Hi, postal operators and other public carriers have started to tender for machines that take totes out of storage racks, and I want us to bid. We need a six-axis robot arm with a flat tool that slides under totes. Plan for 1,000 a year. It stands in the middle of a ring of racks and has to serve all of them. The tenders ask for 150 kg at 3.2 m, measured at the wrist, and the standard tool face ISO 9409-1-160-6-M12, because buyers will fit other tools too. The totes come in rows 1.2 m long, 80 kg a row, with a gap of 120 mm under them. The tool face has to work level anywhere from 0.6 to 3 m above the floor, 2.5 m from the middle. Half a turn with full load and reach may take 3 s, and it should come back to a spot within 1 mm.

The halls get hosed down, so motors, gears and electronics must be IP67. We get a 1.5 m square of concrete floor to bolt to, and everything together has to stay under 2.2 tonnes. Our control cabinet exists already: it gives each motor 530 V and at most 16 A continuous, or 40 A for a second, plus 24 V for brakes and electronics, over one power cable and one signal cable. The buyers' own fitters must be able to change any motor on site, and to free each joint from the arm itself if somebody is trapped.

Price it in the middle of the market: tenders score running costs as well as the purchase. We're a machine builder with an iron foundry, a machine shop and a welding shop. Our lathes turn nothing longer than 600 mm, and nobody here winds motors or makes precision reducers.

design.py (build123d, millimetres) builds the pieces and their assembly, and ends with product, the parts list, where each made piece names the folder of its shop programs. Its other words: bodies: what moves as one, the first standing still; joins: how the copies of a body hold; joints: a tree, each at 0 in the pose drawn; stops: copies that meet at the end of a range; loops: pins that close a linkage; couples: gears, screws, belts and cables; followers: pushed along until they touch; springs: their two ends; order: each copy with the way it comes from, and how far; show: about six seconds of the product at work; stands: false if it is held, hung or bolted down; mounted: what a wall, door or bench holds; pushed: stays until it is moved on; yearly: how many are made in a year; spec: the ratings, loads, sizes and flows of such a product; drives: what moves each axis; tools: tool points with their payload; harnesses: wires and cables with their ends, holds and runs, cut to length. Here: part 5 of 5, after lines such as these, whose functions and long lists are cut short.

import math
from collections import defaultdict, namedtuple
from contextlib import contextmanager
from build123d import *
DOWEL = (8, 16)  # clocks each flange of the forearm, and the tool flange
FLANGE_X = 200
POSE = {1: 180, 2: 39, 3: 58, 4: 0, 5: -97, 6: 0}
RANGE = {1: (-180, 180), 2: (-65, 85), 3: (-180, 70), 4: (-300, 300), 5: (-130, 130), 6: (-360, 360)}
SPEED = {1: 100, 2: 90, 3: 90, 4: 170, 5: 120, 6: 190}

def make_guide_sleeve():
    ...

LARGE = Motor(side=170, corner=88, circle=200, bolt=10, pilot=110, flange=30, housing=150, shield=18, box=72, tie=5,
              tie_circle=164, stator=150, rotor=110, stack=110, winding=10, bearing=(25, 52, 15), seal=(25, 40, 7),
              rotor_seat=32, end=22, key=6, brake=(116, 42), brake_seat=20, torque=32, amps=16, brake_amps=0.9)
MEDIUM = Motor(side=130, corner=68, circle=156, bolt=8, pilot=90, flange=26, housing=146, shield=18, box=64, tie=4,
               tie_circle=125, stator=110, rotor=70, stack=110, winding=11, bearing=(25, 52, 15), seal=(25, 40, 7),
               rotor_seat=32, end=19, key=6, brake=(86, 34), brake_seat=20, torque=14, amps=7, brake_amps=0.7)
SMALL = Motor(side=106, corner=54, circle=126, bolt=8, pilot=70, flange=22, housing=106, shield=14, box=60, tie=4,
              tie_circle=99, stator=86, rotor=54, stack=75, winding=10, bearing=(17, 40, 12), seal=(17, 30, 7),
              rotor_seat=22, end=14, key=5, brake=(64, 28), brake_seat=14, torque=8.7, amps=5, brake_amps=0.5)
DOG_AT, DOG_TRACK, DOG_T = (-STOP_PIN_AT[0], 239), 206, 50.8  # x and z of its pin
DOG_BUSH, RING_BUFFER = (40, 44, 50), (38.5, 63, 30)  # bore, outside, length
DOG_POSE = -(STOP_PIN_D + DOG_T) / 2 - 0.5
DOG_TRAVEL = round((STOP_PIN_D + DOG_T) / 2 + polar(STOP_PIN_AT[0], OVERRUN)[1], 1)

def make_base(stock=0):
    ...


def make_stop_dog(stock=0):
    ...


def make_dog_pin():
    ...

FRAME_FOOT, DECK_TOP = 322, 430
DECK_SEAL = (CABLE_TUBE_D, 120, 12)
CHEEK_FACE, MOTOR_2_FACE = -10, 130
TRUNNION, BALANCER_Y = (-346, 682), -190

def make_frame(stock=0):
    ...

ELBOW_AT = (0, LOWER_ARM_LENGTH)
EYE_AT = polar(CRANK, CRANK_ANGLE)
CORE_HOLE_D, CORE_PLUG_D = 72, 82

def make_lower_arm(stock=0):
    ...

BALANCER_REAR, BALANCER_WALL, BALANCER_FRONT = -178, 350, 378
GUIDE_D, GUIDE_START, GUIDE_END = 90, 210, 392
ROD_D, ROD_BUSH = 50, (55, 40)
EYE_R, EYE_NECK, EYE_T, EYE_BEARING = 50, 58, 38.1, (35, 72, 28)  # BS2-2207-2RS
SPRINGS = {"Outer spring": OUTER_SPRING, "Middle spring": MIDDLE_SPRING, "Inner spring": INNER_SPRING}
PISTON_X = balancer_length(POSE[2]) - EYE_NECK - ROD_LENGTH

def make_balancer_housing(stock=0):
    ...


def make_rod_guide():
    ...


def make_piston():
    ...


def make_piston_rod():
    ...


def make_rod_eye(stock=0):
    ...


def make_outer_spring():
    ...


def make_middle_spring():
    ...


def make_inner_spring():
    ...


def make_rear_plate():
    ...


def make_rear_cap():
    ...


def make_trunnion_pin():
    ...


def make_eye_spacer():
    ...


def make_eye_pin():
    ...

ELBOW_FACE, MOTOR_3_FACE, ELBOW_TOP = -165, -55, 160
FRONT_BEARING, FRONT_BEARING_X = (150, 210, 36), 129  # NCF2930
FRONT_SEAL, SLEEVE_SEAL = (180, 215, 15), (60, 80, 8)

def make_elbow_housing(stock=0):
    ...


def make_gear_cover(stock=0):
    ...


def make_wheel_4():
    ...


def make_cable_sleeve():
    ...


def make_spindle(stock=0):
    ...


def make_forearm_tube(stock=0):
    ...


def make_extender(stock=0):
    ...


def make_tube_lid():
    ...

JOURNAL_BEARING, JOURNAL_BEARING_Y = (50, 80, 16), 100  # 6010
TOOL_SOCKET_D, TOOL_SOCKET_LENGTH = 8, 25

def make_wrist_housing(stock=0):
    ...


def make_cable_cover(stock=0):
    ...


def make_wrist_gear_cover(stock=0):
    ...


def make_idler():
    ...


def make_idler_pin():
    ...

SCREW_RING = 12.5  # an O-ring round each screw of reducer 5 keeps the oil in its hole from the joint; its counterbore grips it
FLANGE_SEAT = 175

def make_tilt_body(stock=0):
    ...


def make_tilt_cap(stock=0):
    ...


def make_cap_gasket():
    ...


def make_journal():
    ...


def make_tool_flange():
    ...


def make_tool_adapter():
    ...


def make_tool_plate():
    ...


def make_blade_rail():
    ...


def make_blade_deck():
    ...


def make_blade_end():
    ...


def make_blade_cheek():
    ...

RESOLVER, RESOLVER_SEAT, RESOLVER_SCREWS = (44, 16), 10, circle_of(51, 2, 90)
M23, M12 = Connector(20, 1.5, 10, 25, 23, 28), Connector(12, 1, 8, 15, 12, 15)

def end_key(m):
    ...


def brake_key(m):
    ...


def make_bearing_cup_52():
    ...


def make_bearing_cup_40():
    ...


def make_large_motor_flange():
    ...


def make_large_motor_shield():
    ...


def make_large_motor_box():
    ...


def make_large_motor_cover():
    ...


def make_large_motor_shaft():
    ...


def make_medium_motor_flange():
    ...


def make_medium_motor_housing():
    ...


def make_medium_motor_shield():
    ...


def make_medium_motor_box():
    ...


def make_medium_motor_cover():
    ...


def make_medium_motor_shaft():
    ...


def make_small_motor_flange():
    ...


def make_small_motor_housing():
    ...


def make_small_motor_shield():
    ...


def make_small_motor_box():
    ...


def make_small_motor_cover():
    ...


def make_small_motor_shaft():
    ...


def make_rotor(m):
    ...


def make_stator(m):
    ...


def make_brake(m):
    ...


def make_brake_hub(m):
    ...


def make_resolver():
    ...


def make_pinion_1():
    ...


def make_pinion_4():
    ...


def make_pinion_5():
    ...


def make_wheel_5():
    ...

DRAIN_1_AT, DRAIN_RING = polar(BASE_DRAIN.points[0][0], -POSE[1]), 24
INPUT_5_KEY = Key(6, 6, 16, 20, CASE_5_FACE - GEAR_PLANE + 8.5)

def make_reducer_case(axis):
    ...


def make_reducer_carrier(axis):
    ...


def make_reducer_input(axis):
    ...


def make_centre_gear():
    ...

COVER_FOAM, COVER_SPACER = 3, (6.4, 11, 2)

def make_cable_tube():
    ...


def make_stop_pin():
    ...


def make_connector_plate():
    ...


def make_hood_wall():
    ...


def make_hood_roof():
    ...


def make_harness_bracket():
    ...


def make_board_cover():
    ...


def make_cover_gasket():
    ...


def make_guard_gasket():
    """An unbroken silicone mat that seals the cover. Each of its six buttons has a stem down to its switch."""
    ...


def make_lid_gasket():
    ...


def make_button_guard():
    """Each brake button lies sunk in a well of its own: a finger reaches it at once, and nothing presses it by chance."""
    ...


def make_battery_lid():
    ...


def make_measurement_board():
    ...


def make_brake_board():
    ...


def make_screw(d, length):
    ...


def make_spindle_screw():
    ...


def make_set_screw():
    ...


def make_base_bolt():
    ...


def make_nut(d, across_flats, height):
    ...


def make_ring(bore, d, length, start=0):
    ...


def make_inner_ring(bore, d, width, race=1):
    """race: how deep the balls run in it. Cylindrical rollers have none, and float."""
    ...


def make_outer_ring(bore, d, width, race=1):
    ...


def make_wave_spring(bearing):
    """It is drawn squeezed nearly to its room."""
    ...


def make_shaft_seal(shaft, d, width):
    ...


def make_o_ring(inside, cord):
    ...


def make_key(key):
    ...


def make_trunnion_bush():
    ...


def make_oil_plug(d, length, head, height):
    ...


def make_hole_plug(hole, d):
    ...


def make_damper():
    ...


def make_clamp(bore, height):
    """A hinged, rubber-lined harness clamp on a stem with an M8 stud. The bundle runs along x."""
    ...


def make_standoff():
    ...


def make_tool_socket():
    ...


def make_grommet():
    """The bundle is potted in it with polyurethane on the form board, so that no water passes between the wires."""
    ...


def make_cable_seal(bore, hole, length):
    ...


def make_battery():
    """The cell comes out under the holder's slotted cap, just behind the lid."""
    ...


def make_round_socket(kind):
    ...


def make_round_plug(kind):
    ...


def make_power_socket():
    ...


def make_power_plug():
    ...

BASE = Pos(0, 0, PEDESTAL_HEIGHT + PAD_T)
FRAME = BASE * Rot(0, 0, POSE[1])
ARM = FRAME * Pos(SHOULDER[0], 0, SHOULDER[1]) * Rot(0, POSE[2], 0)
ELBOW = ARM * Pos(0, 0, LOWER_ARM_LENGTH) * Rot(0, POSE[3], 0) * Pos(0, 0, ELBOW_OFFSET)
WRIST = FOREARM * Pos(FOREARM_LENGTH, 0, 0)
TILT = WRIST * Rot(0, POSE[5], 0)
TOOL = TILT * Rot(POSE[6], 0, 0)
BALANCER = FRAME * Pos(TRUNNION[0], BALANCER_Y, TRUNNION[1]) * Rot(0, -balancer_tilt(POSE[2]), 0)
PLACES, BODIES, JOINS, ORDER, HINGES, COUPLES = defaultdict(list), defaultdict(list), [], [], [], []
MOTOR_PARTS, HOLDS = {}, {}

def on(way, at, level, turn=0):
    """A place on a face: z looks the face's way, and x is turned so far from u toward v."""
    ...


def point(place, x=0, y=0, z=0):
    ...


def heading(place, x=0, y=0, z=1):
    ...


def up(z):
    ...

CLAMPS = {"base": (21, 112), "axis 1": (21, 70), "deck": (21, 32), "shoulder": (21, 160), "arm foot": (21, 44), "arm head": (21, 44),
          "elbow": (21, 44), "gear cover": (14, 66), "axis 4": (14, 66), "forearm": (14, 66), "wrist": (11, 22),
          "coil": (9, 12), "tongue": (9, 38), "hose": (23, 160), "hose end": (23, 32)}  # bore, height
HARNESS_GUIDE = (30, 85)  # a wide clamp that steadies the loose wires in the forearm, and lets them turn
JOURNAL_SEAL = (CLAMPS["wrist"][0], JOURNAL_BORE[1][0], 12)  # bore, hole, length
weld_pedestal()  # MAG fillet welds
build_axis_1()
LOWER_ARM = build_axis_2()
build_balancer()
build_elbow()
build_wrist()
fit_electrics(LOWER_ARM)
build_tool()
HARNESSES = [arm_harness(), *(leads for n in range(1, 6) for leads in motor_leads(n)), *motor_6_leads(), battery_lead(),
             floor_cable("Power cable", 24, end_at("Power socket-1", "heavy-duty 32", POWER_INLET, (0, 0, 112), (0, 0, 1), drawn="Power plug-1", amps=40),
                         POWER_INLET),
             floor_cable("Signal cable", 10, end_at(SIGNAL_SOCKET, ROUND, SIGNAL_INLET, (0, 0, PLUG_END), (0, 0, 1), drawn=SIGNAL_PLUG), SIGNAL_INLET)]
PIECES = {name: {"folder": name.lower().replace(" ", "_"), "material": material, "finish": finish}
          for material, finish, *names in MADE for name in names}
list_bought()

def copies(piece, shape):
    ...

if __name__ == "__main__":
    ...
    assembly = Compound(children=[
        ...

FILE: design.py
        *copies("Large motor shaft", make_large_motor_shaft()),  # Large motor shaft
        *copies("Large rotor", make_rotor(LARGE)),  # Large rotor
        *copies("Large motor flange", make_large_motor_flange()),  # Large motor flange
        *copies("Bearing cup 52", make_bearing_cup_52()),  # Bearing cup 52
        *copies("Screw M3x10", make_screw(3, 10)),  # Screw M3x10
        *copies("Bearing 6205 inner ring", make_inner_ring(*LARGE.bearing)),  # Bearing 6205 inner ring
        *copies("Bearing 6205 outer ring", make_outer_ring(*LARGE.bearing)),  # Bearing 6205 outer ring
        *copies("Seal 25", make_shaft_seal(*LARGE.seal)),  # Seal 25
        *copies("Wave spring 52", make_wave_spring(LARGE.bearing)),  # Wave spring 52
        *copies("Screw M5x20", make_screw(5, 20)),  # Screw M5x20
        *copies("Large motor shield", make_large_motor_shield()),  # Large motor shield
        *copies("Key 6x20", make_key(brake_key(LARGE))),  # Key 6x20
        *copies("Large brake", make_brake(LARGE)),  # Large brake
        *copies("Large brake hub", make_brake_hub(LARGE)),  # Large brake hub
        *copies("Screw M5x30", make_screw(5, 30)),  # Screw M5x30
        *copies("Resolver", make_resolver()),  # Resolver
        *copies("Resolver rotor", make_ring(RESOLVER_SEAT, 22, RESOLVER[1])),  # Resolver rotor
        *copies("Screw M3x8", make_screw(3, 8)),  # Screw M3x8
        *copies("Large motor box", make_large_motor_box()),  # Large motor box
        *copies("Motor socket", make_round_socket(M23)),  # Motor socket
        *copies("Feedback socket", make_round_socket(M12)),  # Feedback socket
        *copies("Round socket", make_round_socket(M23)),  # Round socket
        *copies("O-ring 152x2", make_o_ring(152, 2)),  # O-ring 152x2
        *copies("Large motor cover", make_large_motor_cover()),  # Large motor cover
        *copies("Screw M5x85", make_screw(5, 85)),  # Screw M5x85
        *copies("Key 6x25", make_key(end_key(LARGE))),  # Key 6x25
        *copies("Pinion 1", make_pinion_1()),  # Pinion 1
        *copies("End washer M6", make_ring(6.4, 30, 2)),  # End washer M6
        *copies("Screw M6x12", make_screw(6, 12)),  # Screw M6x12
        *copies("Reducer 1 case", make_reducer_case(1)),  # Reducer 1 case
        *copies("Reducer 1 carrier", make_reducer_carrier(1)),  # Reducer 1 carrier
        *copies("O-ring 375x3", make_o_ring(375, 3)),  # O-ring 375x3
        *copies("O-ring 99x3", make_o_ring(99, 3)),  # O-ring 99x3
        *copies("Reducer 1 input", make_reducer_input(1)),  # Reducer 1 input
        *copies("Centre gear", make_centre_gear()),  # Centre gear
        *copies("Screw M8x25", make_screw(8, 25)),  # Screw M8x25
        *copies("Frame", make_frame()),  # Frame
        *copies("Stop pin", make_stop_pin()),  # Stop pin
        *copies("Set screw", make_set_screw()),  # Set screw
        *copies("Screw M16x40", make_screw(16, 40)),  # Screw M16x40
        *copies("Base", make_base()),  # Base
        *copies("Screw M12x50", make_screw(12, 50)),  # Screw M12x50
        *copies("Cable tube", make_cable_tube()),  # Cable tube
        *copies("Screw M6x16", make_screw(6, 16)),  # Screw M6x16
        *copies("Clamp 21x112", make_clamp(21, 112)),  # Clamp 21x112
        *copies("Earth screw", make_screw(6, 10)),  # Earth screw
        *copies("Seal 100", make_shaft_seal(*DECK_SEAL)),  # Seal 100
        *copies("O-ring 24x2", make_o_ring(DRAIN_RING, 2)),  # O-ring 24x2
        *copies("Stop dog", make_stop_dog()),  # Stop dog
        *copies("Dog bush", make_ring(*DOG_BUSH)),  # Dog bush
        *copies("Ring buffer", make_ring(*RING_BUFFER)),  # Ring buffer
        *copies("Dog pin", make_dog_pin()),  # Dog pin
        *copies("Guide sleeve", make_guide_sleeve()),  # Guide sleeve
        *copies("Washer M24", make_ring(25, 44, 4)),  # Washer M24
        *copies("Base bolt", make_base_bolt()),  # Base bolt
        *copies("O-ring 106x2", make_o_ring(106, 2)),  # O-ring 106x2
        *copies("Screw M10x40", make_screw(10, 40)),  # Screw M10x40
        *copies("Harness bracket", make_harness_bracket()),  # Harness bracket
        *copies("Clamp 21x70", make_clamp(21, 70)),  # Clamp 21x70
        *copies("Nut M8", make_nut(8, 13, 6.8)),  # Nut M8
        *copies("Clamp 21x160", make_clamp(21, 160)),  # Clamp 21x160
        *copies("Clamp 23x160", make_clamp(23, 160)),  # Clamp 23x160
        *copies("Clamp 21x32", make_clamp(21, 32)),  # Clamp 21x32
        *copies("Clamp 23x32", make_clamp(23, 32)),  # Clamp 23x32
        *copies("Oil plug", make_oil_plug(20, 12, 25, 4)),  # Oil plug
        *copies("Small plug", make_hole_plug(16, 26)),  # Small plug
        *copies("Reducer 2 input", make_reducer_input(2)),  # Reducer 2 input
        *copies("Screw M6x60", make_screw(6, 60)),  # Screw M6x60
        *copies("Reducer 2 case", make_reducer_case(2)),  # Reducer 2 case
        *copies("Reducer 2 carrier", make_reducer_carrier(2)),  # Reducer 2 carrier
        *copies("O-ring 325x3", make_o_ring(325, 3)),  # O-ring 325x3
        *copies("Lower arm", make_lower_arm()),  # Lower arm
        *copies("Clamp 21x44", make_clamp(21, 44)),  # Clamp 21x44
        *copies("Damper", make_damper()),  # Damper
        *copies("Screw M16x50", make_screw(16, 50)),  # Screw M16x50
        *copies("Piston rod", make_piston_rod()),  # Piston rod
        *copies("Eye stud", make_ring(0, 20, 50, -50)),  # Eye stud
        *copies("Rod eye", make_rod_eye()),  # Rod eye
        *copies("Eye bearing inner ring", make_inner_ring(*EYE_BEARING)),  # Eye bearing inner ring
        *copies("Eye bearing outer ring", make_outer_ring(*EYE_BEARING)),  # Eye bearing outer ring
        *copies("Eye spacer", make_eye_spacer()),  # Eye spacer
        *copies("Balancer housing", make_balancer_housing()),  # Balancer housing
        *copies("Rod guide", make_rod_guide()),  # Rod guide
        *copies("Screw M8x20", make_screw(8, 20)),  # Screw M8x20
        *copies("Rod bush", make_ring(ROD_D + 0.06, *ROD_BUSH)),  # Rod bush
        *copies("Outer spring", make_outer_spring()),  # Outer spring
        *copies("Middle spring", make_middle_spring()),  # Middle spring
        *copies("Inner spring", make_inner_spring()),  # Inner spring
        *copies("Piston", make_piston()),  # Piston
        *copies("Screw M20x60", make_screw(20, 60)),  # Screw M20x60
        *copies("Rear plate", make_rear_plate()),  # Rear plate
        *copies("Screw M10x35", make_screw(10, 35)),  # Screw M10x35
        *copies("Rear cap", make_rear_cap()),  # Rear cap
        *copies("Trunnion bush", make_trunnion_bush()),  # Trunnion bush
        *copies("Trunnion pin", make_trunnion_pin()),  # Trunnion pin
        *copies("Eye pin", make_eye_pin()),  # Eye pin
        *copies("End washer M16", make_ring(17, 50, 3)),  # End washer M16
        *copies("Screw M16x30", make_screw(16, 30)),  # Screw M16x30
        *copies("Reducer 3 input", make_reducer_input(3)),  # Reducer 3 input
        *copies("Medium motor housing", make_medium_motor_housing()),  # Medium motor housing
        *copies("Medium stator", make_stator(MEDIUM)),  # Medium stator
        *copies("Medium motor shaft", make_medium_motor_shaft()),  # Medium motor shaft
        *copies("Medium rotor", make_rotor(MEDIUM)),  # Medium rotor
        *copies("Medium motor flange", make_medium_motor_flange()),  # Medium motor flange
        *copies("Screw M4x20", make_screw(4, 20)),  # Screw M4x20
        *copies("Medium motor shield", make_medium_motor_shield()),  # Medium motor shield
        *copies("Medium brake", make_brake(MEDIUM)),  # Medium brake
        *copies("Medium brake hub", make_brake_hub(MEDIUM)),  # Medium brake hub
        *copies("Screw M4x30", make_screw(4, 30)),  # Screw M4x30
        *copies("Medium motor box", make_medium_motor_box()),  # Medium motor box
        *copies("O-ring 112x2", make_o_ring(112, 2)),  # O-ring 112x2
        *copies("Medium motor cover", make_medium_motor_cover()),  # Medium motor cover
        *copies("Screw M4x75", make_screw(4, 75)),  # Screw M4x75
        *copies("Pinion 4", make_pinion_4()),  # Pinion 4
        *copies("Elbow housing", make_elbow_housing()),  # Elbow housing
        *copies("Bearing NCF2930 inner ring", make_inner_ring(*FRONT_BEARING, race=0)),  # Bearing NCF2930 inner ring
        *copies("Bearing NCF2930 outer ring", make_outer_ring(*FRONT_BEARING, race=0)),  # Bearing NCF2930 outer ring
        *copies("Spindle", make_spindle()),  # Spindle
        *copies("Seal 180", make_shaft_seal(*FRONT_SEAL)),  # Seal 180
        *copies("Reducer 4 case", make_reducer_case(4)),  # Reducer 4 case
        *copies("Reducer 4 carrier", make_reducer_carrier(4)),  # Reducer 4 carrier
        *copies("O-ring 191x3", make_o_ring(191, 3)),  # O-ring 191x3
        *copies("Reducer 4 input", make_reducer_input(4)),  # Reducer 4 input
        *copies("Wheel 4", make_wheel_4()),  # Wheel 4
        *copies("Dowel 8x16", make_ring(0, *DOWEL)),  # Dowel 8x16
        *copies("Cable sleeve", make_cable_sleeve()),  # Cable sleeve
        *copies("Dowel 6x16", make_ring(0, 6, 16)),  # Dowel 6x16
        *copies("Gear cover", make_gear_cover()),  # Gear cover
        *copies("Screw M6x30", make_screw(6, 30)),  # Screw M6x30
        *copies("Seal 60", make_shaft_seal(*SLEEVE_SEAL)),  # Seal 60
        *copies("Forearm tube", make_forearm_tube()),  # Forearm tube
        *copies("Spindle screw", make_spindle_screw()),  # Spindle screw
        *copies("Screw M12x40", make_screw(12, 40)),  # Screw M12x40
        *copies("Clamp 30x85", make_clamp(*HARNESS_GUIDE)),  # Clamp 30x85
        *copies("Reducer 3 case", make_reducer_case(3)),  # Reducer 3 case
        *copies("Reducer 3 carrier", make_reducer_carrier(3)),  # Reducer 3 carrier
        *copies("O-ring 267x3", make_o_ring(267, 3)),  # O-ring 267x3
        *copies("O-ring 86x2", make_o_ring(86, 2)),  # O-ring 86x2
        *copies("Screw M8x30", make_screw(8, 30)),  # Screw M8x30
        *copies("Clamp 14x66", make_clamp(14, 66)),  # Clamp 14x66
        *copies("Extender", make_extender()),  # Extender
        *copies("Small motor housing", make_small_motor_housing()),  # Small motor housing
        *copies("Small stator", make_stator(SMALL)),  # Small stator
        *copies("Small motor shaft", make_small_motor_shaft()),  # Small motor shaft
        *copies("Small rotor", make_rotor(SMALL)),  # Small rotor
        *copies("Small motor flange", make_small_motor_flange()),  # Small motor flange
        *copies("Bearing cup 40", make_bearing_cup_40()),  # Bearing cup 40
        *copies("Bearing 6203 inner ring", make_inner_ring(*SMALL.bearing)),  # Bearing 6203 inner ring
        *copies("Bearing 6203 outer ring", make_outer_ring(*SMALL.bearing)),  # Bearing 6203 outer ring
        *copies("Seal 17", make_shaft_seal(*SMALL.seal)),  # Seal 17
        *copies("Wave spring 40", make_wave_spring(SMALL.bearing)),  # Wave spring 40
        *copies("Small motor shield", make_small_motor_shield()),  # Small motor shield
        *copies("Key 5x12", make_key(brake_key(SMALL))),  # Key 5x12
        *copies("Small brake", make_brake(SMALL)),  # Small brake
        *copies("Small brake hub", make_brake_hub(SMALL)),  # Small brake hub
        *copies("Small motor box", make_small_motor_box()),  # Small motor box
        *copies("O-ring 88x2", make_o_ring(88, 2)),  # O-ring 88x2
        *copies("Small motor cover", make_small_motor_cover()),  # Small motor cover
        *copies("Key 5x14", make_key(end_key(SMALL))),  # Key 5x14
        *copies("Pinion 5", make_pinion_5()),  # Pinion 5
        *copies("End washer M4", make_ring(4.3, 20, 2)),  # End washer M4
        *copies("Screw M4x12", make_screw(4, 12)),  # Screw M4x12
        *copies("Reducer 6 input", make_reducer_input(6)),  # Reducer 6 input
        *copies("Tilt body", make_tilt_body()),  # Tilt body
        *copies("O-ring 66x2", make_o_ring(66, 2)),  # O-ring 66x2
        *copies("Tilt cap", make_tilt_cap()),  # Tilt cap
        *copies("Screw M6x25", make_screw(6, 25)),  # Screw M6x25
        *copies("Reducer 6 case", make_reducer_case(6)),  # Reducer 6 case
        *copies("Reducer 6 carrier", make_reducer_carrier(6)),  # Reducer 6 carrier
        *copies("O-ring 136x2", make_o_ring(136, 2)),  # O-ring 136x2
        *copies("Small oil plug", make_oil_plug(10, 8, 14, 3)),  # Small oil plug
        *copies("Cap gasket", make_cap_gasket()),  # Cap gasket
        *copies("Wrist housing", make_wrist_housing()),  # Wrist housing
        *copies("Reducer 5 case", make_reducer_case(5)),  # Reducer 5 case
        *copies("Reducer 5 carrier", make_reducer_carrier(5)),  # Reducer 5 carrier
        *copies("O-ring 175x3", make_o_ring(175, 3)),  # O-ring 175x3
        *copies("O-ring 12.5x2", make_o_ring(SCREW_RING, 2)),  # O-ring 12.5x2
        *copies("Screw M10x80", make_screw(10, 80)),  # Screw M10x80
        *copies("Journal", make_journal()),  # Journal
        *copies("Bearing 6010 inner ring", make_inner_ring(*JOURNAL_BEARING)),  # Bearing 6010 inner ring
        *copies("Bearing 6010 outer ring", make_outer_ring(*JOURNAL_BEARING)),  # Bearing 6010 outer ring
        *copies("Reducer 5 input", make_reducer_input(5)),  # Reducer 5 input
        *copies("Key 6x16", make_key(INPUT_5_KEY)),  # Key 6x16
        *copies("Wheel 5", make_wheel_5()),  # Wheel 5
        *copies("Idler pin", make_idler_pin()),  # Idler pin
        *copies("Idler", make_idler()),  # Idler
        *copies("Idler washer", make_ring(6.6, 22, 2)),  # Idler washer
        *copies("Screw M6x45", make_screw(6, 45)),  # Screw M6x45
        *copies("Clamp 11x22", make_clamp(11, 22)),  # Clamp 11x22
        *copies("Clamp 9x12", make_clamp(*CLAMPS["coil"])),  # Clamp 9x12
        *copies("Wrist gear cover", make_wrist_gear_cover()),  # Wrist gear cover
        *copies("Tool socket", make_tool_socket()),  # Tool socket
        *copies("Sensor nut", make_nut(TOOL_SOCKET_D, 13, 4)),  # Sensor nut
        *copies("Screw M12x35", make_screw(12, 35)),  # Screw M12x35
        *copies("Grommet", make_grommet()),  # Grommet
        *copies("Journal seal", make_cable_seal(*JOURNAL_SEAL)),  # Journal seal
        *copies("Clamp 9x38", make_clamp(*CLAMPS["tongue"])),  # Clamp 9x38
        *copies("Standoff", make_standoff()),  # Standoff
        *copies("Measurement board", make_measurement_board()),  # Measurement board
        *copies("Screw M3x6", make_screw(3, 6)),  # Screw M3x6
        *copies("Battery", make_battery()),  # Battery
        *copies("Connector plate", make_connector_plate()),  # Connector plate
        *copies("Power socket", make_power_socket()),  # Power socket
        *copies("Screw M4x8", make_screw(4, 8)),  # Screw M4x8
        *copies("Socket nut", make_nut(M23.thread, 26, 4)),  # Socket nut
        *copies("Round plug", make_round_plug(M23)),  # Round plug
        *copies("Motor plug", make_round_plug(M23)),  # Motor plug
        *copies("Feedback plug", make_round_plug(M12)),  # Feedback plug
        *copies("Power plug", make_power_plug()),  # Power plug
        *copies("Hood roof", make_hood_roof()),  # Hood roof
        *copies("Hood wall", make_hood_wall()),  # Hood wall
        *copies("Board cover", make_board_cover()),  # Board cover
        *copies("Brake board", make_brake_board()),  # Brake board
        *copies("Guard gasket", make_guard_gasket()),  # Guard gasket
        *copies("Button guard", make_button_guard()),  # Button guard
        *copies("Screw M4x16", make_screw(4, 16)),  # Screw M4x16
        *copies("Lid gasket", make_lid_gasket()),  # Lid gasket
        *copies("Battery lid", make_battery_lid()),  # Battery lid
        *copies("Screw M4x10", make_screw(4, 10)),  # Screw M4x10
        *copies("Cover gasket", make_cover_gasket()),  # Cover gasket
        *copies("Cover spacer", make_ring(*COVER_SPACER)),  # Cover spacer
        *copies("Vent plug", make_oil_plug(16, 8, 24, 4)),  # Vent plug
        *copies("Core plug", make_hole_plug(CORE_HOLE_D, CORE_PLUG_D)),  # Core plug
        *copies("Tube lid", make_tube_lid()),  # Tube lid
        *copies("Screw M5x8", make_screw(5, 8)),  # Screw M5x8
        *copies("Cable cover", make_cable_cover()),  # Cable cover
        *copies("Tool flange", make_tool_flange()),  # Tool flange
        *copies("Dowel 12x24", make_ring(0, 12, 24)),  # Dowel 12x24
        *copies("Tool adapter", make_tool_adapter()),  # Tool adapter
        *copies("Tool plate", make_tool_plate()),  # Tool plate
        *copies("Blade rail", make_blade_rail()),  # Blade rail
        *copies("Blade cheek", make_blade_cheek()),  # Blade cheek
        *copies("Blade deck", make_blade_deck()),  # Blade deck
        *copies("Blade end", make_blade_end()),  # Blade end
    ])

# ======================================================================================================================
# The product
# ======================================================================================================================
AXES = {1: ("base", "frame", FRAME * up(FRAME_FOOT)), 2: ("frame", "lower arm", ARM * on("+Y", (0, 0), CHEEK_FACE)),
        3: ("lower arm", "elbow", ARM * on("+Y", ELBOW_AT, ELBOW_FACE)), 4: ("elbow", "forearm", ELBOW * on("+X", (0, 0), 0)),
        5: ("forearm", "tilt", WRIST * on("+Y", (0, 0), 0)), 6: ("tilt", "flange", TILT * on("+X", (0, 0), FLANGE_SEAT))}
# N m at the joint, rated and peak: no more than the gearing bears, nor than motor torque (2.5 times rated at the peak)
# x ratio x efficiency (0.8). The ratios in all are 204.6, 255, 219, 116.9, 164.3 and 121.
TORQUE = {1: (4900, 12000), 2: (6500, 16000), 3: (4900, 12000), 4: (1135, 2300), 5: (1135, 2800), 6: (570, 1500)}
EYE_POINT = point(ARM, EYE_AT[0], BALANCER_Y, EYE_AT[1])
DOG_RANGE = [round(side * DOG_TRAVEL - DOG_POSE, 1) for side in (-1, 1)]

product = {
    "name": "Six-axis industrial robot, 150 kg at 3.2 m, on a pedestal with a tote tool",
    "yearly": 1000,
    "pieces": PIECES,
    "bodies": dict(BODIES),
    "joins": JOINS,
    "joints": [
        *({"name": f"axis {n}", "type": "hinge", "on": fixed, "moves": moving, "at": point(place), "axis": heading(place),
           "range": [end - POSE[n] for end in RANGE[n]]} for n, (fixed, moving, place) in AXES.items()),
        {"name": "balancer swing", "type": "hinge", "on": "frame", "moves": "balancer", "at": point(BALANCER), "axis": heading(BALANCER, 0, -1, 0)},
        {"name": "balancer stroke", "type": "slide", "on": "balancer", "moves": "rod", "at": point(BALANCER, GUIDE_END, 0, 0),
         "axis": heading(BALANCER, 1, 0, 0)},
        {"name": "stop dog", "type": "slide", "on": "base", "moves": "stop dog", "at": point(BASE * on("+Y", DOG_AT, DOG_POSE)), "axis": [0, 1, 0],
         "range": DOG_RANGE},
        *HINGES],
    "stops": [{"joint": "stop dog", "at": end, "between": ["Stop dog-1", f"Ring buffer-{k + 1}"]} for k, end in enumerate(DOG_RANGE)],
    "followers": [{"joint": "stop dog", "between": ["Stop dog-1", "Stop pin-1"], "pushed": True}],
    "loops": [{"between": ["rod", "lower arm"], "at": EYE_POINT, "axis": heading(ARM, 0, 1, 0)}],
    "couples": COUPLES,
    "springs": [{"copy": f"{name}-1", "from": ["rod", point(BALANCER, PISTON_X - spring.seat, 0, 0)],
                 "to": ["balancer", point(BALANCER, BALANCER_WALL - spring.seat, 0, 0)]} for name, spring in SPRINGS.items()],
    "drives": [{"joint": f"axis {n}", "by": [MOTOR_PARTS[n]["stator"], MOTOR_PARTS[n]["rotor"]], "rated": rated, "peak": peak,
                "speed": SPEED[n], "brake": True} for n, (rated, peak) in TORQUE.items()],
    "tools": [{"on": "Tool flange-1", "at": point(TOOL, FLANGE_X, 0, 0), "payload_kg": 150}],
    "harnesses": HARNESSES,
    "order": ORDER,
    "show": [{"move": {"axis 2": 12, "axis 3": -24, "axis 5": 12}, "seconds": 1},
             {"move": {"axis 2": -22, "axis 3": -22, "axis 5": 44}, "seconds": 1},
             {"move": {"axis 1": -185, "axis 2": -30, "axis 3": -62, "axis 5": 92}, "seconds": 2.2},
             {"move": {"axis 2": -4, "axis 3": -84, "axis 5": 88}, "seconds": 0.8},
             {"move": {"axis 1": -110, "axis 2": -30, "axis 3": -55, "axis 4": 90, "axis 5": 40, "axis 6": -90}, "seconds": 1.2},
             {"move": {f"axis {n}": 0 for n in AXES}, "seconds": 1.6}],
    "stands": False,  # it is anchored to the floor
    "mounted": [f"{piece}-{k + 1}" for piece in ("Foot plate", "Anchor stud") for k in range(len(PLACES[piece]))],
    # The arm weighs 1,300 kg; pedestal (500 kg) and tool (15 kg) are estimates. IP67 holds for motors, gear cases, plugs
    # and the board box; the cable ways through base, arms and wrist are open and drain
    "spec": {"grams": 1815000, "ip": 67},
}
